Hello,

We build small assembly cells that pick and place connector housings and turned parts weighing up to 0.2 kg. We need a small pneumatic gripper with two jaws that move parallel to each other. We expect to take 5,000 a year.

Each jaw must travel 3 mm and press with at least 27 N at 0.5 MPa. Our filtered air varies from 0.25 to 0.7 MPa. Only one 4 mm tube reaches the gripper. It must grip when air is on and let go by itself when the air is dumped, because our stop circuit relies on that. It runs at up to 180 cycles a minute, and setters must be able to adjust the closing speed at the gripper.

Fingers get knocked and pulled. A standing jaw must take 84 N straight out of the gripper. With 52 N at its tip along the travel, a jaw may give no more than 0.05 mm. The cells are indoors, dry and clean.

Without air fittings, the gripper must stay within 75 mm long, 42 mm wide along the jaw travel and 26 mm thick. Fittings may project from one narrow side only, by no more than 28 mm. The arm allows 150 g with fittings.

It must fit what we already have:
- mounting plates with two M4 screws, 24 mm apart on either broad face or 16 mm apart on a narrow side;
- a rear flange with two M4 screws 22 mm apart, a 17 mm spigot and a 3 mm pin 6.5 mm beside one screw;
- fingers held by two M3 screws, 7 mm apart;
- M5 air fittings;
- our 4 mm round magnetic switches, which must tell open from closed.

Regards,
Cell engineering

The designer's answer:

**What 27 N at a jaw asks of the air**

Two jaws at 27 N, through levers of 10 to 9, need 2 × 27 × 0.9 = 49 N at the piston. The opening spring takes 20 N when the jaws are closed, and I allow 5 N for seal drag. That makes 74 N, or 147 mm² at 0.5 MPa. A 6 mm rod adds 28 mm², so the bore must be at least 15 mm. I take 16 mm.

The rod side then has 173 mm²: 86 N at 0.5 MPa and 121 N at 0.7 MPa. After spring and drag, 61 N remains, or 61 × 10/9 / 2 = 34 N a jaw before pivot friction. At 0.25 MPa, 43 − 25 = 18 N still closes the jaws.

For a 0.2 kg part, two 27 N jaws at a friction coefficient of 0.1 hold 5.4 N against 2.0 N of weight.

**Choosing the linkage, the air side and the guide**

| Choice | Option | What decides |
|---|---|---|
| Linkage | Two L-levers on one cross pin | 34 N a jaw before pivot friction; both jaws move together |
| | Sliding wedge, 41° for the same strokes | 30.5 / tan(41° + 6°) = 28 N at friction 0.1, with the guide's friction still to come |
| Air side | Rod side, pulling | Closes levers pivoted outside the rod; costs a rod seal and 28 mm² |
| | Behind the piston, pushing | 100 N and no rod seal, but needs crossed levers or a crosshead reaching past the pivots |
| Jaw guide | Balls in ground raceways | No play, little friction |
| | Plain slide, 15.4 mm long | Load 18.7 mm up loses 2 × 18.7/15.4 × 0.1 = 24% of the grip; 0.04 mm of running play rocks the tip by 0.05 mm |

I take the first option each time. The spring behind the piston opens the jaws when the air goes.

**Levers beside the rod, to save length**

The pivots lie 38.6 mm from the rear face and 10 mm either side of the axis, level with the rod's nose. The gripper is 67.3 mm long as a result.

Each lever swings 9.6° either side of straight ahead, which moves its jaw 3 mm for 3.4 mm of piston stroke. The forks are 1.25 mm thick and lap inside a 3.2 mm slot in the rod, so one lever serves both sides.

The highest jaw force comes near the open end at 0.7 MPa: (121 − 12 − 5)/2 × 1.13 = 59 N. On the 1.8 × 2.8 mm neck, 2.8 mm from the ball end's centre, that gives 59 × 2.8 / 1.51 = 109 MPa. The fork's prongs see more, about 165 MPa beside the notch. Hardened 420 yields at about 1,200 MPa and carries both: the notch can double the prongs' stress to 330 MPa each cycle, and a knock that puts both levers' load on one makes that 660 MPa.

The cross pin is a loose roller, 5.8 mm long, in a rod that slides in a 6 mm hole. The hole's walls keep it in, so it needs no fastening.

**Jaws that do not rock**

The 42 mm width limit leaves 21 − 3 = 18 mm for each open jaw's base. I use 15.4 mm, with two rows of four 3 mm balls. The row has 1.8 mm of free track and rolls 1.5 mm, so the balls need not recirculate. Stop plates shut the ends.

The raceways are gothic arches of 1.6 mm radius that touch each ball at four points. Ball size is selected for about 2 µm of preload. With the 52 N applied 1 mm from the end of the post, the moment is 52 × 18.7 = 972 N mm. With the balls bunched together, an end ball carries 972/2 × 4.5/45 = 49 N. I estimate 2 GPa of contact pressure, still to be tested. The grinding wheel must be dressed to the arch, because flat flanks would carry far more.

The lever's ball end pushes within 0.13 mm of the ball rows' height, so the drive hardly tilts the jaw.

**Piston, spring and end stops**

The rod runs in a bronze bush and in the body's front hole. The 15.6 mm piston therefore floats 0.2 mm clear of the bore, and only its lip seal touches.

The spring has 0.9 mm wire and seven coils at 7.5 mm mean diameter, or 2.2 N/mm. It gives 12 N open and 19 N closed; I count on 20 N. Even open, 12 N beats 5 N of drag.

A urethane bumper ends the opening stroke. The jaw bases end the closing stroke, with the piston still 0.5 mm off the rear cap.

**One body for ports, switches and three mountings**

The mass limit rules out steel: an estimated 52 g in aluminium would be 52 × 7.85/2.7 = 151 g. An extrusion gives the switch grooves on both broad faces for nothing extra in machining. The thinnest wall between the pressurised bore and a groove is 1.2 mm, at 0.7 × 8/1.2 = 5 MPa.

The M5 ports sit 6 mm off centre, because a centred rear port would cut a rear M4 thread. A ring magnet on the piston works the switches. It is weak bonded ferrite, meant to give each switch one zone.

**Pieces and processes at 5,000 a year**

| Piece | Material | Process |
|---|---|---|
| Body | aluminium 6063-T6 | extruded, bored, milled, hard anodised |
| Guide | stainless 420 | milled, hardened, ground |
| Jaw (2), lever (2) | stainless 420 | metal injection moulded, hardened, ground; 10,000 of each a year suits a mould |
| Stop plate (4) | stainless 301 | stamped |
| Piston, rear cap | aluminium 6061-T6 | turned, anodised |
| Piston rod | stainless 303 | turned, slotted, ground |
| Rod bush | phosphor bronze | turned |
| Cross pin | 100Cr6 | turned, hardened, ground |
| Magnet washer | aluminium 5052-H32 | stamped |
| Bumper | TPU | moulded |
| Return spring | spring steel | coiled |

Bought: balls, seals, magnet, pins, screws, circlip, breather and speed controller. The controller's elbow takes the 4 mm tube and swivels. Its needle sets the closing speed, so it is a meter-in controller, which throttles the air coming in; a meter-out one would slow the opening instead. For each cell we also supply a bought air booster with its regulator. There is no wiring apart from the customer's switches.

**Assembly from both ends**

1. Press in the dowels. Fit the rod seal and then the bush from the rear.
2. Build the piston and rod, lay the cross pin in grease, and slide the group in.
3. Hook each lever on the cross pin from the front, swing it in, push in its pivot pin and lock it with a set screw.
4. Add spring, cap and circlip.
5. On another bench, screw the inner stop plates to the jaws, slide the jaws into the guide, then fit stop pins, balls and outer stop plates.
6. Lower the guide onto its dowels and fit four M2.5 screws, then the air fittings.

For service, the guide lifts off with its jaws captive.

**Check against the brief**

| Target | Verdict |
|---|---|
| 27 N a jaw at 0.5 MPa | Met: 34 N less 46 × 0.15 × 1.5/9 = 1 N of pivot friction leaves 33 N |
| 0.25 to 0.7 MPa | Closes over the whole range by calculation; to be tested at 0.25 MPa |
| 3 mm a jaw | Met: 3 mm |
| 0.2 kg part | Met at rest, at friction 0.1 with the booster: 5.4 N against 2.0 N; the 3.4 N over allows 3.4/0.2 = 17 m/s² of arm acceleration, so the buyer must tell us the arm's before release; 0.25 MPa alone gives 10 N a jaw, which holds 2.0 N and leaves no margin, so a 2:1 air booster, with a regulator after it that lets no more than 0.7 MPa through, goes in ahead of the valve that dumps the air: 2 × 0.25 = 0.5 MPa, but unregulated 2 × 0.7 = 1.4 MPa, for some space and extra air in each cell |
| Opens without air | Met if drag stays near the 5 N allowed, with 7 N left at the open end; drag to be tested |
| 180 cycles a minute | To be tested; 3.4 mm at 110 mm/s takes 31 ms of a 333 ms cycle |
| Closing speed set at the gripper | Met with a controller that throttles the incoming air: needle and lock nut |
| 84 N straight out | Met: 84/8 = 10.5 N a ball, plus 84 × 3/2 × 4.5/45 = 12.6 N on an end ball because the post stands up to 3 mm off the row's centre; with 59 × 18.7/2 × 4.5/45 = 55 N from the strongest grip, 78 N gives about 2 × (78/49)^(1/3) = 2.3 GPa, below the 4.2 GPa of ISO 76 with room for 420's lower hardness; 42 N a guide screw with both jaws pulled, against about 1,080 N of preload |
| 0.05 mm at the tip | To be tested; estimate 0.03 mm from balls and post, once the grip has taken up the levers' play; at 0.25 MPa alone, 52 × 0.9 = 47 N at the piston would beat the 18 N left, but the booster's 0.5 MPa leaves 61 N; 47 + 25 = 72 N needs 0.42 MPa, so booster and regulator may lose 0.08 MPa between them |
| 75 × 42 × 26 mm | Met: 67.3 × 38 × 23.6 mm |
| Fittings within 28 mm | Met: 24.9 mm, needle fully open and elbow turned toward the jaws, about 10° in |
| 150 g | Met on estimate: 120 g bare + 13 g fittings = 133 g; to be weighed |
| Mountings, fingers, M5 fittings, tube | Met for every screw, pin, spigot and tube size; a plate on the narrow side must end behind the guide, which stands 3.7 mm proud of that side; plate and flange outlines are open, as asked below |
| Switches | They fit; sensing to be tested |

Trade-offs, of which the thrown part and the two questions stay open:
- Losing the air drops the part, as the stop circuit requires. A moving arm can throw it, so the cell's guard must stop 0.2 kg at the arm's top speed; its strength is to be worked out.
- The levers and raceways are greased but unsealed, so this gripper is for clean cells only.
- The guide closes the front of the switch grooves. Switches go in from the rear, and a rear flange needs notches for them. Two questions for the buyer: can your flange be notched, and does your narrow-side plate end within 12.5 mm of its screws?
- The elbow overhangs a broad face when it is turned across the body. It is fitted pointing toward the jaws, about 10° in toward the centreline, and there it stays within the body's thickness.

**Thrown parts**

The model that follows doesn't have the guard, nor the booster and its regulator. Stopping a thrown part is missed until the guard's strength is worked out, and that holds up the release. It takes the arm's top speed from the buyer: at v m/s the part carries 0.2 × v² / 2 joules. The release also waits for the arm's acceleration: above 17 m/s², the arm must be slowed or the fingers given faces with more friction. The buyer's answers to the two questions above hold up only the mountings they concern.

design.py (build123d, millimetres) builds the pieces and their assembly, and ends with product, the parts list, where each made piece names the folder of its shop programs. Its other words: bodies: what moves as one, the first standing still; joins: how the copies of a body hold; joints: a tree, each at 0 in the pose drawn; after: joints that move first; holds_by: the pair that keeps a setting, or hand, or load; flexible: thin and springy; stops: copies that meet at the end of a range; loops: pins that close a linkage; springs: their two ends; order: each copy with the way it comes from, and how far; show: about six seconds of the product at work; stands: false if it is held, hung or bolted down; mounted: what a wall, door or bench holds; along: threaded on before the wire is fixed; yearly: how many are made in a year; spec: the ratings, loads, sizes and flows of such a product; drives: what moves each axis; tools: tool points with their payload; tolerances: datums, sizes and fits that matter, by piece. Part 1 of 2:

FILE: design.py
"""Two-finger pneumatic parallel gripper: 16 mm bore, closed by air, opened by a spring.

X runs from the rear face to the jaw tips, Z along the jaws' travel, Y through the thickness.
"""

from math import asin, cos, degrees, radians, sin, tan

from build123d import *


# Threads: (major diameter, pitch, tap drill)
M1_6 = (1.6, 0.35, 1.25)
M2_5 = (2.5, 0.45, 2.05)
M3 = (3, 0.5, 2.5)
M4 = (4, 0.7, 3.3)
M5 = (5, 0.8, 4.2)
M2_5_HEAD, M3_HEAD = (4.5, 2), (5.5, 2.5)  # ISO 4762 head and key
DRILL_ANGLE = 118
TAP_RUN_OUT = 2  # pitches of drilled hole under a blind thread
LEAD_IN = 0.3  # at mouths and ends that are fitted together

# Body
BODY_LENGTH = 42.5
BODY_WIDTH = 30.6
BODY_THICK = 23.6
BODY_CORNER = 0.75
BODY_END_CHAMFER = 0.3
GROOVE_PITCH = 11.6
GROOVE_MOUTH = 3.1
GROOVE_D = 4.2  # a round 4 mm magnetic switch slides along it
GROOVE_SUNK = 2.1  # to its centre; the far face is grooved alike
GROOVE_OUTER_CHAMFER = 0.4
GROOVE_INNER_CHAMFER = 0.2
LAND_DROP = 0.4  # of the land between the grooves

# Mounting faces
MOUNT_X = 24.5
MOUNT_PITCH = 24
MOUNT_DEPTH = 8  # M4 in both broad faces and in the rear face
REAR_PITCH = 22
REGISTER_D = 17  # H9 register for the machine's spigot
REGISTER_DEPTH = 1.5
LOCATOR_D, LOCATOR_DEPTH, LOCATOR_Y = 3, 3, 6.5  # H9 hole for the machine's pin
REAM_RUN_OUT = 0.7  # drilled hole under a blind reamed one
REAM_STOCK = 0.2  # on the diameter
SIDE_X, SIDE_PITCH, SIDE_DEPTH = 30, 16, 4.5  # M4 in the free narrow side

# Ports: M5 x 0.8 with a gasket face, as for miniature pneumatic fittings
VENT_X = 7.5
PORT_X = 19
PORT_Y = 6  # staggered either side of the rear mounting thread
PORT_DEPTH = 5.6
PORT_DRILLED = 6.9
SPOT_FACE_D, SPOT_FACE_DEPTH = 9.5, 0.8  # also takes a fitting of 8 across flats
GASKET_D, GASKET_BORE, GASKET_THICK = 7.8, 6.2, 0.4  # steel ring that the fitting tightens on: 85 MPa at 1.5 N m
GASKET_LIP = 0.5  # free thickness of the rubber bonded inside the ring
ORIFICE_D, ORIFICE_Y, ORIFICE_DEPTH = 1.5, 5.4, 11
VENT_ORIFICE_X = 8.3  # ahead of the cap's seat
FITTING_THREAD, FITTING_COLLAR_D = 4, 8.5  # as such fittings are sold
FITTING_PLAY = 0.1  # under the breather's hexagon, and at each end of the elbow's sleeve

# Cylinder
BORE = 16
BORE_END = 26.5
BORE_LEAD_IN, BORE_LEAD_ANGLE = 0.3, 30  # eases the piston seal in; the ring groove's front wall slopes alike
VENT_RELIEF_D, VENT_RELIEF_WIDTH, SEAL_RAMP_ANGLE = 16.6, 1.8, 20  # the piston seal passes the vent untouched
RING_X = 2.7  # leaves the 1.2 rim that DIN 472 asks for
RING_GROOVE_D, RING_GROOVE_WIDTH, RING_THICK = 16.8, 1.1, 1  # DIN 472 for a 16 bore
RING_INNER_D, RING_OFFSET, RING_GAP = 13.7, 0.45, 3.4
RING_LUG_D, RING_EYE_D, RING_LUG_RADIUS, RING_LUG_ANGLE = 3.4, 1.7, 6.3, 31
ROD_HOLE = 6  # runs out to the front face: it guides the rod's nose and shuts the cross pin in
BUSH_SEAT_D, BUSH_LENGTH = 11, 2.8  # the bush is the rod's rear bearing, and closes the rod seal's seat
BUSH_D, BUSH_BORE = 11.03, 6.02  # press fit, which closes the bore by about 0.01
ROD_SEAL_D, ROD_SEAL_LEAD_IN = 9, 0.2
SEAL_GROOVE_WIDTH = 2.4
SEAL_WIDTH, SEAL_HEEL, SEAL_LIP, SEAL_SPREAD = 2, 0.9, 0.55, 0.15  # both lip seals
RECESS_FLOOR, RECESS_LENGTH, RECESS_WIDTH = 32.5, 28, 3.2  # room for the levers

# Rear cap
CAP_D, CAP_LENGTH = 15.94, 3.2
CAP_GROOVE_Z, CAP_GROOVE_WIDTH, CAP_GROOVE_D = 0.85, 1.5, 14.4  # for an O-ring 14 x 1
CAP_FLOOR = 1.2
O_RING_BORE, O_RING_CORD = 14, 1

# Piston group; Z counts from the piston's skirt
PISTON_D = 15.6  # the rod's two bearings carry it clear of the bore
PISTON_LENGTH = 13.2  # the skirt is still 0.5 off the cap when the jaws meet
PISTON_RELIEF_D = 14  # keeps both orifices open
PISTON_LAND = (1.7, 7.1)
PISTON_GROOVE_Z, PISTON_GROOVE_D = 3.2, 12
HUB_D, HUB_LENGTH = 8.8, 3.2
SPIGOT_SEAT_D, SPIGOT_SEAT_DEPTH = 6, 3
PISTON_SCREW_HOLE, PISTON_SCREW_LENGTH = 3.4, 8
SPRING_POCKET_D, SPRING_POCKET_DEPTH = 9, 8.2
SPRING_D, SPRING_WIRE, SPRING_COILS, SPRING_FREE = 8.4, 0.9, 7, 19.5
MAGNET_D, MAGNET_BORE, MAGNET_THICK = 14, 9, 3
WASHER_D, WASHER_HOLE, WASHER_THICK = 14, 6.1, 1
BUMPER_D, BUMPER_BORE, BUMPER_THICK = 13, 7.7, 1.5  # stretched over the rod's collar
AIRWAY_WIDTH, AIRWAY_DEPTH = 1.5, 0.4  # let the air under the bumper while it rests on the front wall
ROD_D = 5.97
ROD_SPIGOT, ROD_THREAD_DEPTH = 3.8, 6.7
ROD_TIP_D, ROD_TIP, ROD_TIP_CHAMFER = 4.5, 1.3, 0.15  # carries an O-ring 4.5 x 1, which shuts the air off from the screw's hole
COLLAR_D, COLLAR_THICK = 8, 1
ROD_NOSE, ROD_NOSE_LEAD = 2.6, 0.8  # beyond the cross pin; its lead for the rod seal
ROD_SLOT_DEPTH = 6
ROD_NECK_D, ROD_NECK = 5.2, 0.4  # sinks the slot's floor under the rod seal's lip
CROSS_PIN_D, CROSS_PIN_LENGTH = 2.5, 5.8  # a loose roller; its domed ends lie under the rod's skin
CROSS_PIN_HOLE, CROSS_PIN_MOUTH = 2.52, 3  # slip fit

# Levers
PIVOT_X = 38.6
PIVOT_Z = 10
PIVOT_D = 3
PIVOT_RIM = 3.4
PIVOT_LENGTH, PIN_END = 22, 0.15
PIVOT_HOLE = 3.02  # the m6 pin slides in
SET_SCREW_Y, SET_SCREW_LENGTH, SET_SCREW_KEY, SET_SCREW_SOCKET = 4.5, 3, 1.3, 1.2  # ISO 4026 M2.5
LEVER_THICK, LEVER_BOSS_R, LEVER_HOLE = 2.8, 2.5, 3.03
LEVER_ARM = 9  # pivot to ball end
LEVER_BALL_D, LEVER_NECK, LEVER_NECK_X = 3.97, 1.8, 6.2
LEVER_FILLET, LEVER_NECK_R = 1.5, 3
FORK_LAG = 5  # degrees past square to the ball arm
FORK_LENGTH, FORK_TIP_R = 11.6, 0.5
FORK_THICK, FORK_STEP = 1.25, 6.6  # the two forks lap inside the rod's slot
NOTCH_WIDTH, NOTCH_ROOT = 2.54, 9.6

# Guide
GUIDE_LENGTH = 38
GUIDE_HEIGHT = 7.5
GUIDE_CORNER = 0.4
GUIDE_THICK = BODY_THICK
GUIDE_FLOOR, CHANNEL_WIDTH = 2.4, 8.4
WINDOW_LENGTH, WINDOW_WIDTH = 8, 4.5
GUIDE_SCREW_Y, GUIDE_SCREW_Z, GUIDE_SCREW_LENGTH = 8.8, 13.2, 10
GUIDE_SCREW_HOLE, GUIDE_BORE_D, GUIDE_BORE_DEPTH = 2.9, 4.8, 2.8
GUIDE_THREAD_DEPTH = 6.1
DOWEL_D, DOWEL_LENGTH, DOWEL_SUNK, DOWEL_Y = 3, 8, 5, 8.3
DOWEL_PRESS_HOLE, DOWEL_SLIP_HOLE = 2.97, 3.02
BALL_D, BALLS_IN_ROW = 3, 4
BALL_X, BALL_Y = 47.6, 4.2  # the loose row has 1.8 of free track, and rolls 1.5 along it
ARCH_R, CONTACT_ANGLE = 1.6, 45
RACE_RELIEF, RACE_RELIEF_WIDTH = 0.1, 1.3  # root and lips stand clear of the ball, and hold the grease
RACE_MOUTH_D = 3.8  # lead-in for the balls at each end of a raceway
STOP_PIN_D, STOP_PIN_LENGTH, STOP_PIN_Z = 1.5, 4, 16  # keeps a jaw in the guide while that is off the body
STOP_PIN_GRIP, STOP_PIN_WALL = 0.04, 0.3  # ISO 8752, drawn a little open; its slit is as wide as its wall
STOP_PIN_PLAY, STOP_PIN_ROOM = 0.25, 0.5  # in the open jaw's slot: round the pin, and over its tip

# Jaws
JAW_TRAVEL = 3
JAW_GAP = 20.9  # between the posts, open
BASE_GAP = 2 * JAW_TRAVEL  # between the bases, open; they meet when closed
BASE_LENGTH = 15.4
BASE_PROUD = 1.8
BASE_HEIGHT = 6.6
JAW_WIDTH = 8
POST_THICK = 5
POST_LENGTH = 15.5
POST_TIP_CHAMFER = 0.1
FINGER_HOLE_TIP, FINGER_HOLE_PITCH = 4, 7  # M3 for the user's fingers
POCKET_D, POCKET_DEPTH, POCKET_MOUTH = 4, 3.6, 0.7  # the mouth clears the lever's neck
POCKET_CORE_D, POCKET_FLOOR = 3.8, 4.8  # left as moulded, so that the wheel stops short of the floor
PLATE_SCREW_X = 4.5  # above the jaw's underside
PLATE_HEAD_D = 2.8
PLATE_HEAD_HEIGHT, PLATE_SCREW_LENGTH, PLATE_THREAD_DEPTH = 0.5, 2.5, 2.75
CROSS_SPAN, CROSS_WIDTH, CROSS_DEPTH = 1.6, 0.35, 0.4  # recess in the screw's head
OUTER_SEAT, INNER_SEAT = 0.6, 1  # depths of the stop plates' seats
SEAT_LEDGE, SEAT_R = 4.3, 1.7
PLATE_THICK, PLATE_WIDTH, PLATE_PLAY = 0.3, 7.6, 0.15
PLATE_EAR_R, PLATE_HOLE, PLATE_CORNER = 0.7, 1.8, 0.2

# Breather
BREATHER_FLATS, BREATHER_HEX, BREATHER_CHAMFER = 9, 2.8, 0.15
FILTER_D, FILTER_HEIGHT = 8.6, 1.2
FILTER_SEAT_D, FILTER_SEAT_DEPTH, BREATHER_BORE = 7, 1, 2.5

# Speed controller; lengths count from the body's side
SLEEVE_D, SLEEVE_LENGTH = 9, 12.4
STEM_FLATS, STEM_HEX = 8, 2.9
STEM_NECK_D, STEM_NECK = 5, 1
LOCK_NUT_D, LOCK_NUT_THICK = 8, 2
NEEDLE_D, NEEDLE_FREE = 3, 2.4
KNOB_D, KNOB_LENGTH = 5, 4.2
ELBOW_Z, ELBOW_TURN = 7.8, 80  # toward the jaws and 10 degrees in, within the body's thickness
ELBOW_SWIVEL = (-90.6, 203.5)  # from there to the breather, either way round
ELBOW_NECK_D = 8.95
BARREL_D, BARREL, BARREL_EDGE = 13, (6.9, 19.6), 0.2
RELEASE = (20.6, 21.6)
TUBE_D = 4  # push-in socket for 4 mm tube
TUBE_DEPTH, ELBOW_BORE, RELEASE_SLEEVE_D, RELEASE_SLEEVE = 14, 2.5, 6.5, 11
RELEASE_BEAD_D, RELEASE_BEAD = 7.3, 1  # keeps the release collar in the elbow
STEM_D, STEM_WAIST_D, STEM_WAIST = 7.4, 5.4, 3
CHAMBER_D, CHAMBER = 3.6, (6, 12)
SEAT_D = 1.8
NEEDLE_PITCH, NEEDLE_TURNS = 0.35, 6
NEEDLE_COLLAR, NEEDLE_TIP_D, NEEDLE_TAPER = 0.8, 1.2, 10

# Places that follow from the sizes
SIDE = BODY_WIDTH / 2
FACE = BODY_THICK / 2
NUT_Z = SLEEVE_LENGTH + STEM_HEX + STEM_NECK
KNOB_Z = NUT_Z + LOCK_NUT_THICK + NEEDLE_FREE
AXIS_Z = SIDE + KNOB_Z + KNOB_LENGTH
LEVER_SWING = degrees(asin(JAW_TRAVEL / 2 / LEVER_ARM))
CROSS_PIN_X = PIVOT_X + PIVOT_Z * tan(radians(LEVER_SWING - FORK_LAG))
STROKE = CROSS_PIN_X - PIVOT_X + PIVOT_Z * tan(radians(LEVER_SWING + FORK_LAG))
BALL_END_X = PIVOT_X + LEVER_ARM * cos(radians(LEVER_SWING))
BALL_END_Z = PIVOT_Z + JAW_TRAVEL / 2
CAP_X = RING_X + RING_THICK
BUMPER_X = BORE_END - BUMPER_THICK
WASHER_X = BUMPER_X - WASHER_THICK
PISTON_X = WASHER_X - PISTON_LENGTH
ROD_X = BUMPER_X - ROD_SPIGOT
ROD_LENGTH = CROSS_PIN_X + ROD_NOSE - ROD_X
SPRING_X = CAP_X + CAP_FLOOR
SPRING_FITTED = PISTON_X + SPRING_POCKET_DEPTH - SPRING_X
ROD_SEAL_X = BORE_END + BUSH_LENGTH
GASKET_SEAT = SPOT_FACE_DEPTH - GASKET_THICK
JAW_X = BODY_LENGTH + GUIDE_HEIGHT + BASE_PROUD - BASE_HEIGHT
JAW_HEIGHT = BASE_HEIGHT + POST_LENGTH
POST_Z = (JAW_GAP - BASE_GAP) / 2
POCKET_Z = BALL_END_Z - BASE_GAP / 2
RACE_X = BALL_X - JAW_X
BALL_PITCH = (BASE_LENGTH - INNER_SEAT - OUTER_SEAT) / BALLS_IN_ROW
GUIDE_RACES = [(BALL_X - BODY_LENGTH, i * BALL_Y) for i in (1, -1)]
JAW_RACES = [(RACE_X, i * BALL_Y) for i in (1, -1)]
CONTACTS = [(i * sin(radians(CONTACT_ANGLE)), k * cos(radians(CONTACT_ANGLE))) for i in (1, -1) for k in (1, -1)]
JAW_TRACK = (INNER_SEAT, BASE_LENGTH - OUTER_SEAT)
FINGER_HOLES = [JAW_HEIGHT - FINGER_HOLE_TIP - k * FINGER_HOLE_PITCH for k in range(2)]
PORTS = [(VENT_X, -PORT_Y), (PORT_X, PORT_Y)]
ORIFICES = [(VENT_ORIFICE_X, -ORIFICE_Y), (PORT_X, ORIFICE_Y)]
GUIDE_SCREWS = [(i * GUIDE_SCREW_Y, k * GUIDE_SCREW_Z) for i in (1, -1) for k in (1, -1)]
DOWELS = [(i * DOWEL_Y, 0) for i in (1, -1)]
UP = (Align.CENTER, Align.CENTER, Align.MIN)
DOWN = (Align.CENTER, Align.CENTER, Align.MAX)


def point_length(d):
    """The height of a twist drill's point."""
    return d / 2 / tan(radians(DRILL_ANGLE / 2))


def drilled_depth(thread, depth):
    """How deep the tap drill's full diameter goes under a blind thread."""
    return depth + TAP_RUN_OUT * thread[1]


def ramp(rise, angle):
    """The length of a slope that rises so far at that angle to the axis."""
    return rise / tan(radians(angle))


def turned(profile):
    """A solid of revolution about Z from (radius, z) corners."""
    with BuildPart() as solid:
        with BuildSketch(Plane.XZ):
            with BuildLine():
                Polyline(*profile, close=True)
            make_face()
        revolve(axis=Axis.Z)
    return solid.part


def tapped_hole(thread, depth):
    """A blind tapped hole that goes down from z = 0."""
    major, _, core = thread
    drilled = drilled_depth(thread, depth)
    return turned([(0, 0), (major / 2, 0), (major / 2, -depth), (core / 2, -depth), (core / 2, -drilled), (0, -drilled - point_length(core))])


def reamed_hole(d, depth, pilot):
    """A blind reamed hole with its lead-in, down from z = 0."""
    drilled = depth + REAM_RUN_OUT
    return turned([(0, 0), (d / 2 + LEAD_IN, 0), (d / 2, -LEAD_IN), (d / 2, -depth), (pilot / 2, -depth), (pilot / 2, -drilled), (0, -drilled - point_length(pilot))])


def at(origin, normal):
    """A place on a face, with Z along its outward normal."""
    return Plane(origin=origin, z_dir=normal).location


def body_outline():
    """The body's outer corners across X, as (y, z)."""
    y, z, c = FACE, SIDE, BODY_CORNER
    return [(y, c - z), (y, z - c), (y - c, z), (c - y, z), (-y, z - c), (-y, c - z), (c - y, -z), (y - c, -z)]


def switch_grooves():
    """What the extrusion die takes out of both broad faces: two switch grooves and the sunk land."""
    inner, outer = (GROOVE_PITCH - GROOVE_MOUTH) / 2, (GROOVE_PITCH + GROOVE_MOUTH) / 2
    land, centre = FACE - LAND_DROP, FACE - GROOVE_SUNK
    with BuildSketch() as grooves:
        with BuildLine():
            Polyline((FACE, 0), (FACE, outer + GROOVE_OUTER_CHAMFER), (FACE - GROOVE_OUTER_CHAMFER, outer), (centre, outer), (centre, inner),
                     (land - GROOVE_INNER_CHAMFER, inner), (land, inner - GROOVE_INNER_CHAMFER), (land, 0), close=True)
        make_face()
        with Locations((centre, GROOVE_PITCH / 2)):
            Circle(GROOVE_D / 2)
        mirror(about=Plane.XZ)
        mirror(about=Plane.YZ)
    return grooves.sketch


def bore_profile():
    """Register, ring groove, vent relief and bore as (x, radius)."""
    register, ring, bore, relief = REGISTER_D / 2, RING_GROOVE_D / 2, BORE / 2, VENT_RELIEF_D / 2
    ring_end, vent, vent_end = RING_X + RING_GROOVE_WIDTH, VENT_ORIFICE_X - VENT_RELIEF_WIDTH / 2, VENT_ORIFICE_X + VENT_RELIEF_WIDTH / 2
    return [(0, register + LEAD_IN), (LEAD_IN, register), (REGISTER_DEPTH, register),
            (REGISTER_DEPTH, bore + BORE_LEAD_IN), (REGISTER_DEPTH + ramp(BORE_LEAD_IN, BORE_LEAD_ANGLE), bore),
            (RING_X, bore), (RING_X, ring), (ring_end, ring), (ring_end + ramp(ring - bore, BORE_LEAD_ANGLE), bore),
            (vent - (relief - bore), bore), (vent, relief), (vent_end, relief), (vent_end + ramp(relief - bore, SEAL_RAMP_ANGLE), bore), (BORE_END, bore)]


def gland_profile():
    """The seats of the rod's bush and seal as (x, radius); both are open toward the bore."""
    bush, seal = BUSH_SEAT_D / 2, ROD_SEAL_D / 2
    return [(BORE_END, bush + LEAD_IN), (BORE_END + LEAD_IN, bush), (ROD_SEAL_X, bush), (ROD_SEAL_X, seal + ROD_SEAL_LEAD_IN),
            (ROD_SEAL_X + ramp(ROD_SEAL_LEAD_IN, BORE_LEAD_ANGLE), seal), (ROD_SEAL_X + SEAL_GROOVE_WIDTH, seal)]


def make_body():
    with BuildPart() as body:
        with BuildSketch(Plane.YZ):
            Polygon(*body_outline(), align=None)
        extrude(amount=BODY_LENGTH)
        ends = body.edges().group_by(Axis.X)
        chamfer(ends[0] + ends[-1], BODY_END_CHAMFER)
        extrude(Plane.YZ * switch_grooves(), amount=BODY_LENGTH, dir=(1, 0, 0), mode=Mode.SUBTRACT)
        # Cylinder, gland and the rod's front bearing
        with BuildSketch(Plane.XY):
            with BuildLine():
                Polyline((0, 0), *bore_profile(), *gland_profile(), (ROD_SEAL_X + SEAL_GROOVE_WIDTH, ROD_HOLE / 2), (BODY_LENGTH, ROD_HOLE / 2),
                         (BODY_LENGTH, 0), close=True)
            make_face()
        revolve(axis=Axis.X, mode=Mode.SUBTRACT)
        # Lever recess
        with BuildSketch(Plane.YZ.offset(RECESS_FLOOR)):
            SlotOverall(RECESS_LENGTH, RECESS_WIDTH, rotation=90)
        extrude(amount=BODY_LENGTH - RECESS_FLOOR, mode=Mode.SUBTRACT)
        chamfer(body.faces().sort_by(Axis.X)[-1].inner_wires()[0].edges(), LEAD_IN)
        # Broad faces: mounting holes and pivot holes
        faces = [(i, k) for i in (1, -1) for k in (1, -1)]
        with Locations(*[at((MOUNT_X, i * FACE, k * MOUNT_PITCH / 2), (0, i, 0)) for i, k in faces]):
            Cylinder(M4[0] / 2, MOUNT_DEPTH, align=DOWN, mode=Mode.SUBTRACT)
            Cylinder(M4[2] / 2, FACE, align=DOWN, mode=Mode.SUBTRACT)
        with Locations(*[at((PIVOT_X, i * FACE, k * PIVOT_Z), (0, i, 0)) for i, k in faces]):
            CounterSinkHole(PIVOT_HOLE / 2, PIVOT_RIM / 2, FACE, 90)
        # Rear face
        with Locations(*[at((0, 0, k * REAR_PITCH / 2), (-1, 0, 0)) for k in (1, -1)]):
            add(tapped_hole(M4, MOUNT_DEPTH), mode=Mode.SUBTRACT)
        with Locations(at((0, LOCATOR_Y, REAR_PITCH / 2), (-1, 0, 0))):
            add(reamed_hole(LOCATOR_D, LOCATOR_DEPTH, LOCATOR_D - REAM_STOCK), mode=Mode.SUBTRACT)
        # Front face
        with Locations(*[at((BODY_LENGTH, y, z), (1, 0, 0)) for y, z in GUIDE_SCREWS]):
            add(tapped_hole(M2_5, GUIDE_THREAD_DEPTH), mode=Mode.SUBTRACT)
        with Locations(*[at((BODY_LENGTH, y, z), (1, 0, 0)) for y, z in DOWELS]):
            add(reamed_hole(DOWEL_PRESS_HOLE, DOWEL_SUNK, DOWEL_D - REAM_STOCK), mode=Mode.SUBTRACT)
        # Narrow sides: mounting threads, pivot set screws and ports
        with Locations(*[(SIDE_X, i * SIDE_PITCH / 2, SIDE) for i in (1, -1)]):
            add(tapped_hole(M4, SIDE_DEPTH), mode=Mode.SUBTRACT)
        with Locations(*[at((PIVOT_X, k * SET_SCREW_Y, k * SIDE), (0, 0, k)) for k in (1, -1)]):
            add(tapped_hole(M2_5, SIDE - PIVOT_Z), mode=Mode.SUBTRACT)
        with Locations(*[(x, y, -SIDE) for x, y in PORTS]):
            Cylinder(SPOT_FACE_D / 2, SPOT_FACE_DEPTH, align=UP, mode=Mode.SUBTRACT)
            Cylinder(M5[0] / 2, PORT_DEPTH, align=UP, mode=Mode.SUBTRACT)
            Cylinder(M5[2] / 2, PORT_DRILLED, align=UP, mode=Mode.SUBTRACT)
        with Locations(*[(x, y, -SIDE) for x, y in ORIFICES]):
            Cylinder(ORIFICE_D / 2, ORIFICE_DEPTH, align=UP, mode=Mode.SUBTRACT)
    return body.part


def ball_track(stock=0):
    """The section round a ball: four arcs that touch it at the contact angle, with reliefs between them. Stock is left on the arcs."""
    offset, across = ARCH_R - BALL_D / 2, BALL_D + 2 * RACE_RELIEF
    with BuildSketch() as track:
        Rectangle(across, across)
        for x, y in CONTACTS:
            with Locations((-offset * x, -offset * y)):
                Circle(ARCH_R - stock, mode=Mode.INTERSECT)
        Rectangle(across, RACE_RELIEF_WIDTH)
        Rectangle(RACE_RELIEF_WIDTH, across)
    return track.sketch


def raceways(centres, start, end, stock=0):
    """The room of two rows of balls along Z, with a lead-in at each end."""
    mouth, inner = RACE_MOUTH_D / 2, BALL_D / 2 - LEAD_IN
    with BuildPart() as room:
        with BuildSketch(Plane.XY.offset(start)):
            with Locations(*centres):
                add(ball_track(stock))
        extrude(amount=end - start)
        with Locations(*[at((x, y, z), (0, 0, k)) for x, y in centres for z, k in ((start, 1), (end, -1))]):
            Cone(mouth, inner, mouth - inner, align=UP)
    return room.part


def make_guide():
    """Origin: the middle of the face that seats on the body."""
    with BuildPart() as guide:
        with BuildSketch(Plane.YZ) as outline:
            Rectangle(GUIDE_THICK, GUIDE_LENGTH)
            chamfer(outline.vertices(), GUIDE_CORNER)
        extrude(amount=GUIDE_HEIGHT)
        # Channel with a raceway in each wall
        with BuildSketch(Plane.XY):
            with Locations((GUIDE_FLOOR, 0)):
                Rectangle(GUIDE_HEIGHT - GUIDE_FLOOR, CHANNEL_WIDTH, align=(Align.MIN, Align.CENTER))
        extrude(amount=GUIDE_LENGTH / 2, both=True, mode=Mode.SUBTRACT)
        add(raceways(GUIDE_RACES, -GUIDE_LENGTH / 2, GUIDE_LENGTH / 2), mode=Mode.SUBTRACT)
        # Windows for the levers
        with BuildSketch(Plane.YZ):
            with GridLocations(0, 2 * PIVOT_Z, 1, 2):
                SlotOverall(WINDOW_LENGTH, WINDOW_WIDTH, rotation=90)
        extrude(amount=GUIDE_FLOOR, mode=Mode.SUBTRACT)
        chamfer(guide.faces().sort_by(Axis.X)[0].inner_wires().edges(), LEAD_IN)
        with Locations(*[at((GUIDE_HEIGHT, y, z), (1, 0, 0)) for y, z in GUIDE_SCREWS]):
            CounterBoreHole(GUIDE_SCREW_HOLE / 2, GUIDE_BORE_D / 2, GUIDE_BORE_DEPTH, GUIDE_HEIGHT)
        with Locations(*[at((0, y, z), (-1, 0, 0)) for y, z in DOWELS]):
            CounterSinkHole(DOWEL_SLIP_HOLE / 2, DOWEL_SLIP_HOLE / 2 + LEAD_IN, GUIDE_HEIGHT, 90)
        with Locations(*[at((0, 0, k * STOP_PIN_Z), (-1, 0, 0)) for k in (1, -1)]):
            CounterSinkHole(STOP_PIN_D / 2, STOP_PIN_D / 2 + LEAD_IN, GUIDE_FLOOR, 90)
    return guide.part


def jaw_outline(stock=0):
    """The jaw's T as (x, z); stock is left on both faces of the post."""
    inner, outer, c = POST_Z - stock, POST_Z + POST_THICK + stock, POST_TIP_CHAMFER + stock
    return [(0, 0), (BASE_HEIGHT, 0), (BASE_HEIGHT, inner), (JAW_HEIGHT - c, inner), (JAW_HEIGHT, inner + c), (JAW_HEIGHT, outer - c),
            (JAW_HEIGHT - c, outer), (BASE_HEIGHT, outer), (BASE_HEIGHT, BASE_LENGTH), (0, BASE_LENGTH)]


def plate_seat():
    """The seat of a stop plate in a jaw's end; its ledge keeps the plate from turning."""
    with BuildSketch() as seat:
        Rectangle(SEAT_LEDGE, JAW_WIDTH, align=(Align.MIN, Align.CENTER))
        Rectangle(PLATE_SCREW_X, 2 * SEAT_R, align=(Align.MIN, Align.CENTER))
        with Locations((PLATE_SCREW_X, 0)):
            Circle(SEAT_R)
    return seat.sketch


def stop_pin_slot():
    """The stop pin's way in a jaw's underside; it is open at the outer end."""
    r = STOP_PIN_D / 2 + STOP_PIN_PLAY
    with BuildPart() as slot:
        with BuildSketch(Plane.YZ):
            with Locations((0, STOP_PIN_Z - BASE_GAP / 2)):
                Circle(r)
                Rectangle(2 * r, BASE_LENGTH + BASE_GAP / 2 - STOP_PIN_Z, align=(Align.CENTER, Align.MIN))
        extrude(amount=BODY_LENGTH + STOP_PIN_LENGTH + STOP_PIN_ROOM - JAW_X)
    return slot.part


def make_jaw():
    """Origin: the underside at the inner end."""
    with BuildPart() as jaw:
        with BuildSketch(Plane.XZ):
            Polygon(*jaw_outline(), align=None)
        extrude(amount=JAW_WIDTH / 2, both=True)
        chamfer(jaw.edges().group_by(Axis.X)[-1].filter_by(Axis.Z), POST_TIP_CHAMFER)
        add(raceways(JAW_RACES, *JAW_TRACK), mode=Mode.SUBTRACT)
        add(stop_pin_slot(), mode=Mode.SUBTRACT)
        extrude(plate_seat(), amount=INNER_SEAT, dir=(0, 0, 1), mode=Mode.SUBTRACT)
        extrude(Pos(Z=BASE_LENGTH) * plate_seat(), amount=OUTER_SEAT, dir=(0, 0, -1), mode=Mode.SUBTRACT)
        with Locations(at((PLATE_SCREW_X, 0, INNER_SEAT), (0, 0, -1)), at((PLATE_SCREW_X, 0, BASE_LENGTH - OUTER_SEAT), (0, 0, 1))):
            add(tapped_hole(M1_6, PLATE_THREAD_DEPTH), mode=Mode.SUBTRACT)
        # Pocket for the lever's ball end
        with Locations(at((0, 0, POCKET_Z), (-1, 0, 0))):
            CounterSinkHole(POCKET_D / 2, POCKET_D / 2 + POCKET_MOUTH, POCKET_DEPTH, 90)
            Hole(POCKET_CORE_D / 2, POCKET_FLOOR)
        with Locations(*[(x, 0, POST_Z) for x in FINGER_HOLES]):
            Cylinder(M3[0] / 2, POST_THICK, align=UP, mode=Mode.SUBTRACT)
    return jaw.part


def fork_plane(z=0):
    """X runs from the lever's pivot along its fork."""
    return Plane.XY.rotated((0, 0, -90 - FORK_LAG)).offset(z)


def lever_outline(notch):
    """Boss, ball arm and fork in the flat."""
    neck, flank = LEVER_NECK / 2, asin((LEVER_BOSS_R - LEVER_NECK / 2) / LEVER_NECK_X)
    root_x, root_y = LEVER_BOSS_R * sin(flank), LEVER_BOSS_R * cos(flank)
    with BuildSketch() as outline:
        Circle(LEVER_BOSS_R)
        Polygon((root_x, -root_y), (LEVER_NECK_X, -neck), (LEVER_ARM, -neck), (LEVER_ARM, neck), (LEVER_NECK_X, neck), (root_x, root_y), align=None)
        with Locations(fork_plane().location):
            Rectangle(FORK_LENGTH, 2 * LEVER_BOSS_R, align=(Align.MIN, Align.CENTER))
            with Locations((FORK_LENGTH, 0)):
                SlotCenterToCenter(2 * (FORK_LENGTH - NOTCH_ROOT), notch, mode=Mode.SUBTRACT)
        fillet(outline.vertices().sort_by_distance((LEVER_BOSS_R, -LEVER_BOSS_R, 0))[0], LEVER_FILLET)
        fillet(outline.vertices().sort_by_distance((LEVER_NECK_X, 0, 0))[:2], LEVER_NECK_R)
        fillet(outline.vertices().sort_by(Axis((0, 0, 0), fork_plane().x_dir))[-4:], FORK_TIP_R)
    return outline.sketch


def make_lever(stock=0):
    """Origin: the pivot; the ball end lies on X. Stock is left on the faces that are ground."""
    with BuildPart() as lever:
        extrude(lever_outline(NOTCH_WIDTH - 2 * stock), amount=LEVER_THICK / 2, both=True)
        with Locations((LEVER_ARM, 0, 0)):
            Sphere(LEVER_BALL_D / 2 + stock)
        Box(4 * FORK_LENGTH, 4 * FORK_LENGTH, LEVER_THICK, mode=Mode.INTERSECT)
        with BuildSketch(fork_plane(FORK_THICK - LEVER_THICK / 2)):
            with Locations((FORK_STEP, 0)):
                Rectangle(FORK_LENGTH, FORK_LENGTH, align=(Align.MIN, Align.CENTER))
        extrude(amount=LEVER_THICK, mode=Mode.SUBTRACT)
        with Locations(*[at((0, 0, k * LEVER_THICK / 2), (0, 0, k)) for k in (1, -1)]):
            CounterSinkHole(LEVER_HOLE / 2 - stock, LEVER_HOLE / 2 + LEAD_IN, LEVER_THICK / 2, 90)
    return lever.part


def plate_outline():
    """The stop plate's corners as (x, y, radius); its ears stand in the ball tracks, and its foot passes over the stop pin."""
    shoulder, lobe, edge = SEAT_LEDGE - PLATE_PLAY, SEAT_R - PLATE_PLAY, PLATE_WIDTH / 2
    tip, ear = BALL_Y + PLATE_EAR_R, PLATE_EAR_R - PLATE_PLAY
    half = [(RACE_X - PLATE_EAR_R, tip, ear), (RACE_X + PLATE_EAR_R, tip, ear), (RACE_X + PLATE_EAR_R, edge, PLATE_CORNER),
            (shoulder, edge, PLATE_CORNER), (shoulder, lobe, PLATE_CORNER), (PLATE_SCREW_X + lobe, lobe, lobe - PLATE_PLAY)]
    return [(x, -y, r) for x, y, r in half] + half[::-1]


def make_stop_plate():
    with BuildPart() as plate:
        with BuildSketch() as outline:
            Polygon(*[(x, y) for x, y, _ in plate_outline()], align=None)
            for x, y, r in plate_outline():
                fillet(outline.vertices().sort_by_distance((x, y, 0))[0], r)
            with Locations((PLATE_SCREW_X, 0)):
                Circle(PLATE_HOLE / 2, mode=Mode.SUBTRACT)
        extrude(amount=PLATE_THICK)
    return plate.part


def make_piston():
    relief, land, groove, hub, c = PISTON_RELIEF_D / 2, PISTON_D / 2, PISTON_GROOVE_D / 2, HUB_D / 2, LEAD_IN
    groove_end, shoulder = PISTON_GROOVE_Z + SEAL_GROOVE_WIDTH, PISTON_LENGTH - HUB_LENGTH
    with BuildPart() as piston:
        with BuildSketch(Plane.XZ):
            with BuildLine():
                Polyline((0, 0), (relief - c, 0), (relief, c), (relief, PISTON_LAND[0]), (land - c, PISTON_LAND[0]), (land, PISTON_LAND[0] + c),
                         (land, PISTON_GROOVE_Z), (groove, PISTON_GROOVE_Z), (groove, groove_end), (land, groove_end),
                         (land, PISTON_LAND[1] - c), (land - c, PISTON_LAND[1]), (relief, PISTON_LAND[1]), (relief, shoulder), (hub, shoulder),
                         (hub, PISTON_LENGTH - c), (hub - c, PISTON_LENGTH), (0, PISTON_LENGTH), close=True)
            make_face()
        revolve(axis=Axis.Z)
        with Locations(at((0, 0, 0), (0, 0, -1))):
            CounterSinkHole(SPRING_POCKET_D / 2, SPRING_POCKET_D / 2 + c, SPRING_POCKET_DEPTH, 90)
        with Locations((0, 0, PISTON_LENGTH)):
            CounterSinkHole(SPIGOT_SEAT_D / 2, SPIGOT_SEAT_D / 2 + c, SPIGOT_SEAT_DEPTH, 90)
            Hole(PISTON_SCREW_HOLE / 2)
    return piston.part


def rod_neck():
    """The neck at the slot's floor as (radius, z); the rod seal's lip climbs its long ramp as the rod goes in."""
    r, neck, floor = ROD_D / 2, ROD_NECK_D / 2, ROD_LENGTH - ROD_SLOT_DEPTH
    start, end = floor - ROD_NECK / 2, floor + ROD_NECK / 2
    return [(r, start - ramp(r - neck, SEAL_RAMP_ANGLE)), (neck, start), (neck, end), (r, end + ramp(r - neck, BORE_LEAD_ANGLE))]


def make_piston_rod():
    r, tip, collar, c = ROD_D / 2, ROD_TIP_D / 2, COLLAR_D / 2, LEAD_IN
    with BuildPart() as rod:
        with BuildSketch(Plane.XZ):
            with BuildLine():
                Polyline((0, 0), (tip - ROD_TIP_CHAMFER, 0), (tip, ROD_TIP_CHAMFER), (tip, ROD_TIP), (r, ROD_TIP), (r, ROD_SPIGOT),
                         (collar, ROD_SPIGOT), (collar, ROD_SPIGOT + COLLAR_THICK), (r, ROD_SPIGOT + COLLAR_THICK), *rod_neck(),
                         (r, ROD_LENGTH - ROD_NOSE_LEAD), (r - c, ROD_LENGTH), (0, ROD_LENGTH), close=True)
            make_face()
        revolve(axis=Axis.Z)
        with Locations(at((0, 0, 0), (0, 0, -1))):
            add(tapped_hole(M3, ROD_THREAD_DEPTH), mode=Mode.SUBTRACT)
        # Slot for the levers' forks, and the cross pin's hole
        with BuildSketch(Plane.XZ):
            with Locations((0, ROD_LENGTH)):
                Rectangle(RECESS_WIDTH, ROD_SLOT_DEPTH, align=(Align.CENTER, Align.MAX))
                RegularPolygon(RECESS_WIDTH / 2 + c, 4)
        extrude(amount=collar, both=True, mode=Mode.SUBTRACT)
        with Locations(*[at((i * r, 0, ROD_LENGTH - ROD_NOSE), (i, 0, 0)) for i in (1, -1)]):
            CounterSinkHole(CROSS_PIN_HOLE / 2, CROSS_PIN_MOUTH / 2, r, 90)
    return rod.part


def make_rod_bush():
    with BuildPart() as bush:
        add(annulus(BUSH_D, BUSH_BORE, BUSH_LENGTH))
        chamfer(bush.edges().filter_by(GeomType.CIRCLE), LEAD_IN)
    return bush.part


def make_rear_cap():
    r, groove, pocket, c = CAP_D / 2, CAP_GROOVE_D / 2, SPRING_POCKET_D / 2, LEAD_IN
    groove_end = CAP_GROOVE_Z + CAP_GROOVE_WIDTH
    with BuildPart() as cap:
        with BuildSketch(Plane.XZ):
            with BuildLine():
                Polyline((0, 0), (r, 0), (r, CAP_GROOVE_Z), (groove, CAP_GROOVE_Z), (groove, groove_end), (r, groove_end),
                         (r, CAP_LENGTH - c), (r - c, CAP_LENGTH), (pocket + c, CAP_LENGTH), (pocket, CAP_LENGTH - c),
                         (pocket, CAP_FLOOR), (0, CAP_FLOOR), close=True)
            make_face()
        revolve(axis=Axis.Z)
    return cap.part


def annulus(outer, inner, thick):
    with BuildPart() as ring:
        with BuildSketch():
            Circle(outer / 2)
            Circle(inner / 2, mode=Mode.SUBTRACT)
        extrude(amount=thick)
    return ring.part


def make_magnet_washer():
    return annulus(WASHER_D, WASHER_HOLE, WASHER_THICK)


def make_bumper():
    with BuildPart() as bumper:
        add(annulus(BUMPER_D, BUMPER_BORE, BUMPER_THICK))
        with BuildSketch(Plane.XY.offset(BUMPER_THICK)):
            with PolarLocations(BUMPER_D / 2, 4, start_angle=45):
                Rectangle(BUMPER_D / 2, AIRWAY_WIDTH)
        extrude(amount=-AIRWAY_DEPTH, mode=Mode.SUBTRACT)
    return bumper.part


def make_spring():
    return annulus(SPRING_D, SPRING_D - 2 * SPRING_WIRE, SPRING_FITTED)


def make_magnet():
    return annulus(MAGNET_D, MAGNET_BORE, MAGNET_THICK)


def make_port_gasket():
    return annulus(GASKET_D, GASKET_BORE, GASKET_THICK)


def make_gasket_lip():
    """Drawn free, into the faces that it presses on."""
    return annulus(GASKET_BORE, M5[0], GASKET_LIP)


def lip_seal(inner_d, outer_d):
    """A U-cup that opens toward +Z; its lips are drawn free, into the faces that they press on."""
    a, b, s = inner_d / 2, outer_d / 2, SEAL_SPREAD
    return turned([(a, 0), (b, 0), (b + s, SEAL_WIDTH), (b + s - SEAL_LIP, SEAL_WIDTH), (b - SEAL_LIP, SEAL_HEEL),
                   (a + SEAL_LIP, SEAL_HEEL), (a - s + SEAL_LIP, SEAL_WIDTH), (a - s, SEAL_WIDTH)])


def make_piston_seal():
    return lip_seal(PISTON_GROOVE_D, BORE)


def make_rod_seal():
    return lip_seal(ROD_HOLE, ROD_SEAL_D)


def o_ring(bore):
    with BuildPart() as ring:
        Torus((bore + O_RING_CORD) / 2, O_RING_CORD / 2)
    return ring.part


def make_cap_o_ring():
    return o_ring(O_RING_BORE)


def make_rod_o_ring():
    return o_ring(ROD_TIP_D)


def make_retaining_ring():
    with BuildPart() as ring:
        with BuildSketch():
            Circle(RING_GROOVE_D / 2)
            with Locations((RING_OFFSET, 0)):
                Circle(RING_INNER_D / 2, mode=Mode.SUBTRACT)
            with PolarLocations(RING_LUG_RADIUS, 2, -RING_LUG_ANGLE, 2 * RING_LUG_ANGLE, endpoint=True):
                Circle(RING_LUG_D / 2)
                Circle(RING_EYE_D / 2, mode=Mode.SUBTRACT)
            Rectangle(RING_GROOVE_D, RING_GAP, align=(Align.MIN, Align.CENTER), mode=Mode.SUBTRACT)
        extrude(amount=RING_THICK)
    return ring.part


def pin(d, length, end):
    with BuildPart() as dowel:
        Cylinder(d / 2, length, align=UP)
        chamfer(dowel.edges().filter_by(GeomType.CIRCLE), end)
    return dowel.part


def make_pivot_pin():
    return pin(PIVOT_D, PIVOT_LENGTH, PIN_END)


def make_guide_dowel():
    return pin(DOWEL_D, DOWEL_LENGTH, LEAD_IN)


def make_cross_pin():
    """Origin: its middle."""
    with BuildPart() as roller:
        Cylinder(CROSS_PIN_D / 2, 2 * CROSS_PIN_LENGTH)
        Sphere(CROSS_PIN_LENGTH / 2, mode=Mode.INTERSECT)
    return roller.part


def make_stop_pin():
    with BuildPart() as roll:
        add(pin(STOP_PIN_D + STOP_PIN_GRIP, STOP_PIN_LENGTH, PIN_END))
        Hole(STOP_PIN_D / 2 - STOP_PIN_WALL)
        Box(STOP_PIN_D, STOP_PIN_WALL, STOP_PIN_LENGTH, align=(Align.MIN, Align.CENTER, Align.MIN), mode=Mode.SUBTRACT)
    return roll.part


def make_ball():
    with BuildPart() as ball:
        Sphere(BALL_D / 2)
    return ball.part


def cap_screw(d, length, head_d, key):
    """ISO 4762: the head is as high as the thread is wide."""
    with BuildPart() as screw:
        Cylinder(head_d / 2, d, align=UP)
        Cylinder(d / 2, length, align=DOWN)
        rims = screw.edges().filter_by(GeomType.CIRCLE).sort_by(Axis.Z)
        chamfer([rims[0], rims[-1]], d / 10)
        with BuildSketch(Plane.XY.offset(d)):
            RegularPolygon(key / 2, 6, major_radius=False)
        extrude(amount=-0.55 * d, mode=Mode.SUBTRACT)
    return screw.part


def make_guide_screw():
    return cap_screw(M2_5[0], GUIDE_SCREW_LENGTH, *M2_5_HEAD)


def make_piston_screw():
    return cap_screw(M3[0], PISTON_SCREW_LENGTH, *M3_HEAD)


def make_set_screw():
    with BuildPart() as screw:
        Cylinder(M2_5[0] / 2, SET_SCREW_LENGTH, align=DOWN)
        chamfer(screw.edges().sort_by(Axis.Z)[0], LEAD_IN)
        with BuildSketch():
            RegularPolygon(SET_SCREW_KEY / 2, 6, major_radius=False)
        extrude(amount=-SET_SCREW_SOCKET, mode=Mode.SUBTRACT)
    return screw.part


def make_plate_screw():
    """A low pan head with a size 0 cross recess."""
    with BuildPart() as screw:
        Cylinder(PLATE_HEAD_D / 2, PLATE_HEAD_HEIGHT, align=UP)
        Cylinder(M1_6[0] / 2, PLATE_SCREW_LENGTH, align=DOWN)
        chamfer(screw.edges().sort_by(Axis.Z)[0], M1_6[1] / 2)
        with BuildSketch(Plane.XY.offset(PLATE_HEAD_HEIGHT)):
            Rectangle(CROSS_SPAN, CROSS_WIDTH)
            Rectangle(CROSS_WIDTH, CROSS_SPAN)
        extrude(amount=-CROSS_DEPTH, mode=Mode.SUBTRACT)
    return screw.part


def make_breather():
    """Origin: level with the body's side; the thread points up."""
    corner = BREATHER_FLATS / 2 / cos(radians(30))
    with BuildPart() as breather:
        with BuildSketch(Plane.XY.offset(-FITTING_PLAY)):
            RegularPolygon(corner, 6)
        extrude(amount=FITTING_PLAY - BREATHER_HEX)
        add(turned([(BREATHER_FLATS / 2, -BREATHER_HEX), (corner, -BREATHER_HEX), (corner, BREATHER_CHAMFER - BREATHER_HEX)]), mode=Mode.SUBTRACT)
        with Locations((0, 0, GASKET_SEAT)):
            Cylinder(FITTING_COLLAR_D / 2, GASKET_SEAT + FITTING_PLAY, align=DOWN)
            Cylinder(M5[0] / 2, FITTING_THREAD, align=UP)
        chamfer(breather.edges().sort_by(Axis.Z)[-1], LEAD_IN)
        with Locations(at((0, 0, -BREATHER_HEX), (0, 0, -1))):
            CounterBoreHole(BREATHER_BORE / 2, FILTER_SEAT_D / 2, FILTER_SEAT_DEPTH)
    return breather.part


def make_breather_filter():
    with BuildPart() as element:
        with BuildSketch(Plane.XZ):
            with BuildLine():
                Polyline((FILTER_D / 2, 0), (FILTER_SEAT_D / 2, 0), (FILTER_SEAT_D / 2, FILTER_SEAT_DEPTH), (0, FILTER_SEAT_DEPTH),
                         (0, -FILTER_HEIGHT), (FILTER_D / 2 - FILTER_HEIGHT, -FILTER_HEIGHT))
                RadiusArc((FILTER_D / 2 - FILTER_HEIGHT, -FILTER_HEIGHT), (FILTER_D / 2, 0), -FILTER_HEIGHT)
            make_face()
        revolve(axis=Axis.Z)
    return element.part


def make_controller_stem():
    """Origin: as the breather's. The collar tightens on the gasket's steel ring, and holds the elbow captive."""
    r, waist, thread, collar = STEM_D / 2, STEM_WAIST_D / 2, M5[0] / 2, FITTING_COLLAR_D / 2
    top, bottom, tip = STEM_WAIST / 2 - ELBOW_Z, -STEM_WAIST / 2 - ELBOW_Z, GASKET_SEAT + FITTING_THREAD
    with BuildPart() as stem:
        add(turned([(0, tip), (thread - LEAD_IN, tip), (thread, tip - LEAD_IN), (thread, GASKET_SEAT), (collar, GASKET_SEAT), (collar, 0), (r, 0),
                    (r, top), (waist, top), (waist, bottom), (r, bottom), (r, -SLEEVE_LENGTH),
                    (STEM_NECK_D / 2, -SLEEVE_LENGTH), (STEM_NECK_D / 2, -NUT_Z), (0, -NUT_Z)]))
        with BuildSketch(Plane.XY.offset(-SLEEVE_LENGTH)):
            RegularPolygon(STEM_FLATS / 2, 6, major_radius=False)
        extrude(amount=-STEM_HEX)
        # Seat, needle chamber and needle thread
        add(turned([(0, tip), (SEAT_D / 2, tip), (SEAT_D / 2, -CHAMBER[0]), (CHAMBER_D / 2, -CHAMBER[0]), (CHAMBER_D / 2, -CHAMBER[1]),
                    (NEEDLE_D / 2, -CHAMBER[1]), (NEEDLE_D / 2, -NUT_Z), (0, -NUT_Z)]), mode=Mode.SUBTRACT)
        with Locations(at((0, 0, -ELBOW_Z), (0, -1, 0))):
            Cylinder(SEAT_D / 2, STEM_D, mode=Mode.SUBTRACT)
    return stem.part


def make_controller_elbow():
    """Origin: as the stem's; the tube socket points along -Y."""
    socket = Plane(origin=(0, 0, -ELBOW_Z), x_dir=(0, 0, 1), z_dir=(0, -1, 0))
    with BuildPart() as elbow:
        with Locations((0, 0, -FITTING_PLAY)):
            Cylinder(SLEEVE_D / 2, SLEEVE_LENGTH - 2 * FITTING_PLAY, align=DOWN, rotation=(0, 0, 90))
        with BuildSketch(socket):
            Circle(ELBOW_NECK_D / 2)
        extrude(amount=BARREL[0])
        with BuildSketch(socket.offset(BARREL[0])):
            Circle(BARREL_D / 2)
        extrude(amount=BARREL[1] - BARREL[0])
        chamfer(elbow.edges().filter_by(GeomType.CIRCLE).group_by(SortBy.RADIUS)[-1].sort_by(Axis.Y)[-1], BARREL_EDGE)
        Hole(STEM_D / 2)
        for d, start in ((ELBOW_BORE, 0), (TUBE_D, RELEASE[1] - TUBE_DEPTH), (RELEASE_SLEEVE_D, RELEASE[0] - RELEASE_SLEEVE)):
            with BuildSketch(socket.offset(start)):
                Circle(d / 2)
            extrude(amount=BARREL[1] - start, mode=Mode.SUBTRACT)
        with BuildSketch(socket.offset(RELEASE[0] - RELEASE_SLEEVE)):
            Circle(RELEASE_BEAD_D / 2)
        extrude(amount=RELEASE_BEAD, mode=Mode.SUBTRACT)
    return elbow.part

def make_release_collar():
    with BuildPart() as collar:
        Cylinder(BARREL_D / 2, RELEASE[1] - RELEASE[0], align=UP)
        Cylinder(RELEASE_SLEEVE_D / 2, RELEASE_SLEEVE, align=DOWN)
        with Locations((0, 0, -RELEASE_SLEEVE)):
            Cylinder(RELEASE_BEAD_D / 2, RELEASE_BEAD, align=UP)
        Hole(TUBE_D / 2)
    return collar.part


def make_lock_nut():
    return annulus(LOCK_NUT_D, NEEDLE_D, LOCK_NUT_THICK)


def make_needle():
    """Origin: as the stem's. It is drawn fully open, with its collar on the chamber's end."""
    slope, collar, r = tan(radians(NEEDLE_TAPER)), CHAMBER_D / 2, NEEDLE_D / 2
    seats = -CHAMBER[0] - NEEDLE_TURNS * NEEDLE_PITCH
    tip, root = seats + (SEAT_D - NEEDLE_TIP_D) / 2 / slope, NEEDLE_COLLAR - CHAMBER[1]
    return turned([(0, tip), (NEEDLE_TIP_D / 2, tip), (SEAT_D / 2 + (seats - root) * slope, root), (collar, root), (collar, -CHAMBER[1]), (r, -CHAMBER[1]),
                   (r, -KNOB_Z), (KNOB_D / 2, -KNOB_Z), (KNOB_D / 2, -KNOB_Z - KNOB_LENGTH), (0, -KNOB_Z - KNOB_LENGTH)])


def male(thread, start, end):
    return [{"male": True, "d": thread[0], "pitch": thread[1], "from": [0, 0, start], "to": [0, 0, end]}]


def female(thread, start, end):
    return [{**male(thread, start, end)[0], "male": False}]


def flanks(races, way):
    """Where the balls touch a piece, as (x, y) and the normal into its metal; way is 1 for the guide and -1 for a jaw."""
    return [((x + u * BALL_D / 2, y + v * BALL_D / 2), (u, v)) for x, y in races for u, v in CONTACTS if way * y * v > 0]


def race_bands(races, way, z):
    """One wheel grinds both flanks of a raceway, so one band holds for both."""
    return [{"at": [*point, z], "position": 0.01, "ra": 0.2} for point, _ in flanks(races, way)[::2]]


def names(piece, first, last):
    return [f"{piece}-{n}" for n in range(first, last + 1)]


def jaw_set(n):
    """Jaw n with its stop plates, their screws and its two rows of balls."""
    return [f"Jaw-{n}", *names("Stop plate", 2 * n - 1, 2 * n), *names("Stop plate screw", 2 * n - 1, 2 * n), *balls(n)]


def balls(n):
    return names("Ball", 2 * BALLS_IN_ROW * (n - 1) + 1, 2 * BALLS_IN_ROW * n)


def jaw_steps(n, k):
    """Jaw n slides into the guide from the end at k * Z; its stop pin follows, then the balls, which lift it into line, then the outer stop plate."""
    way = [0, 0, k]
    return [{"group": f"jaw {n}", "steps": [{"put": [f"Jaw-{n}"]},
                                            {"put": [f"Stop plate-{2 * n - 1}"], "from": [0, 0, -k], "travel": 5},
                                            {"put": [f"Stop plate screw-{2 * n - 1}"], "from": [0, 0, -k], "travel": 6}]},
            {"put": [f"@jaw {n}"], "from": way, "travel": 20},
            {"put": [f"Jaw stop pin-{n}"], "from": REAR, "travel": 6},
            *[{"put": balls(n)[j::BALLS_IN_ROW], "from": way, "travel": 18} for j in range(BALLS_IN_ROW)],
            {"put": [f"Stop plate-{2 * n}"], "from": way, "travel": 5},
            {"put": [f"Stop plate screw-{2 * n}"], "from": way, "travel": 6}]


def lever_steps(n, k, swing=50):
    """Lever n is hooked on the cross pin from the front, swung into the recess and pinned."""
    lean = radians(swing - LEVER_SWING + FORK_LAG)
    return [{"put": [f"Lever-{n}"], "turn": {"at": [CROSS_PIN_X, 0, AXIS_Z], "axis": [0, k, 0], "angle": swing}, "from": [sin(lean), 0, k * cos(lean)], "travel": 15},
            {"put": [f"Pivot pin-{n}"], "from": [0, -1, 0], "travel": 26},
            {"put": [f"Pivot set screw-{n}"], "from": [0, 0, k], "travel": 6}]


NEEDLE_THREAD = (NEEDLE_D, NEEDLE_PITCH)
NUT_RUN = 360 * NEEDLE_FREE / NEEDLE_PITCH
CONTROLLER = "speed controller, meter-in, elbow, M5 to 4 mm push-in tube, 1 MPa"
BREATHER = "flat breather silencer M5, porous sintered filter"
GASKET = "M5 port gasket 5 x 7.8 x 0.4, stainless ring with a bonded NBR lip"
FITTING_M5 = male(M5, GASKET_SEAT, GASKET_SEAT + FITTING_THREAD)
CONTROLLER_PARTS = ["Controller stem-1", "Controller elbow-1", "Release collar-1", "Needle lock nut-1", "Controller needle-1"]
STEEL, NICKEL = "stainless steel", "nickel"
FRONT, REAR, BELOW = [1, 0, 0], [-1, 0, 0], [0, 0, -1]

product = {
    "name": "Pneumatic parallel gripper, 16 mm bore, single-acting",
    "yearly": 5000,
    "pieces": {
        "Body": {"folder": "body", "material": "aluminium 6063-T6", "finish": "anodised aluminium"},
        "Guide": {"folder": "guide", "material": "stainless steel 420", "finish": STEEL},
        "Jaw": {"folder": "jaw", "material": "stainless steel 420", "finish": STEEL},
        "Lever": {"folder": "lever", "material": "stainless steel 420", "finish": STEEL},
        "Stop plate": {"folder": "stop_plate", "material": "stainless spring steel 301", "finish": STEEL},
        "Piston": {"folder": "piston", "material": "aluminium 6061-T6", "finish": "anodised aluminium"},
        "Piston rod": {"folder": "piston_rod", "material": "stainless steel 303", "finish": STEEL},
        "Rod bush": {"folder": "rod_bush", "material": "phosphor bronze", "finish": "bronze"},
        "Cross pin": {"folder": "cross_pin", "material": "bearing steel 100Cr6", "finish": "steel"},
        "Magnet washer": {"folder": "magnet_washer", "material": "aluminium 5052-H32", "finish": "aluminium"},
        "Bumper": {"folder": "bumper", "material": "TPU", "finish": "#c9a24a plastic"},
        "Return spring": {"folder": "return_spring", "material": "spring steel", "finish": "blackened steel"},
        "Rear cap": {"folder": "rear_cap", "material": "aluminium 6061-T6", "finish": "anodised aluminium"},
        "Ring magnet": {"bought": "ring magnet, NBR-bonded ferrite 14 x 9 x 3, Br 0.25 T, axially magnetised", "material": "rubber NBR", "finish": "black rubber",
                        "grams": 1},  # mild enough to work a switch in the grooves over one zone only
        "Piston seal": {"bought": "pneumatic U-cup lip seal NBR 12 x 16 x 2", "material": "rubber NBR", "finish": "black rubber"},
        "Rod seal": {"bought": "pneumatic U-cup lip seal NBR 6 x 9 x 2", "material": "rubber NBR", "finish": "black rubber"},
        "Cap O-ring": {"bought": "ORING 14x1", "material": "rubber NBR"},
        "Rod O-ring": {"bought": "ORING 4.5x1", "material": "rubber NBR"},
        "Retaining ring": {"bought": "internal circlip DIN 472 16 x 1", "material": "spring steel", "finish": "blackened steel", "flexible": True},
        "Piston screw": {"bought": f"ISO4762 M3x{PISTON_SCREW_LENGTH}"},  # 0.9 N m, with thread locker
        "Pivot pin": {"bought": "dowel pin ISO 8734 3 x 22, hardened and ground", "material": "stainless steel 420", "finish": STEEL},
        "Pivot set screw": {"bought": f"ISO4026 M2.5x{SET_SCREW_LENGTH}"},  # 0.31 N m, with thread locker
        "Guide dowel": {"bought": f"ISO2338 {DOWEL_D}x{DOWEL_LENGTH}"},
        "Guide screw": {"bought": f"ISO4762 M2.5x{GUIDE_SCREW_LENGTH}"},  # 0.54 N m, with thread locker
        "Ball": {"bought": f"BALL {BALL_D}"},  # grade G10 in steps of 0.002; each jaw takes the step that preloads it by about 0.002
        "Jaw stop pin": {"bought": f"slotted spring pin ISO 8752 {STOP_PIN_D} x {STOP_PIN_LENGTH}", "material": "stainless spring steel 301", "finish": STEEL},
        "Stop plate screw": {"bought": "low pan head screw JCIS 10-70 M1.6 x 2.5, thread lock", "material": "stainless steel 304", "finish": STEEL,
                             "threads": male(M1_6, 0, -PLATE_SCREW_LENGTH)},
        "Port gasket": {"bought": GASKET, "material": "stainless steel 304", "finish": STEEL},
        "Gasket lip": {"bought": GASKET, "material": "rubber NBR", "finish": "black rubber"},
        "Breather": {"bought": BREATHER, "material": "brass", "finish": NICKEL, "threads": FITTING_M5},
        "Breather filter": {"bought": BREATHER, "material": "sintered stainless steel", "finish": STEEL, "grams": 0.5},  # the spring side breathes through its pores; drawn solid
        # The controller's seals, one-way cup and grip ring are left out
        "Controller stem": {"bought": CONTROLLER, "material": "brass", "finish": NICKEL,
                            "threads": FITTING_M5 + female(NEEDLE_THREAD, -NUT_Z, -CHAMBER[1])},
        "Controller elbow": {"bought": CONTROLLER, "material": "PBT-GF30", "finish": "#c4c4bc plastic"},
        "Release collar": {"bought": CONTROLLER, "material": "acetal (POM)", "finish": "#e6e6de plastic"},
        "Needle lock nut": {"bought": CONTROLLER, "material": "brass", "finish": NICKEL, "threads": female(NEEDLE_THREAD, 0, LOCK_NUT_THICK)},
        "Controller needle": {"bought": CONTROLLER, "material": "brass", "finish": NICKEL, "threads": male(NEEDLE_THREAD, -CHAMBER[1], -KNOB_Z)},
    },
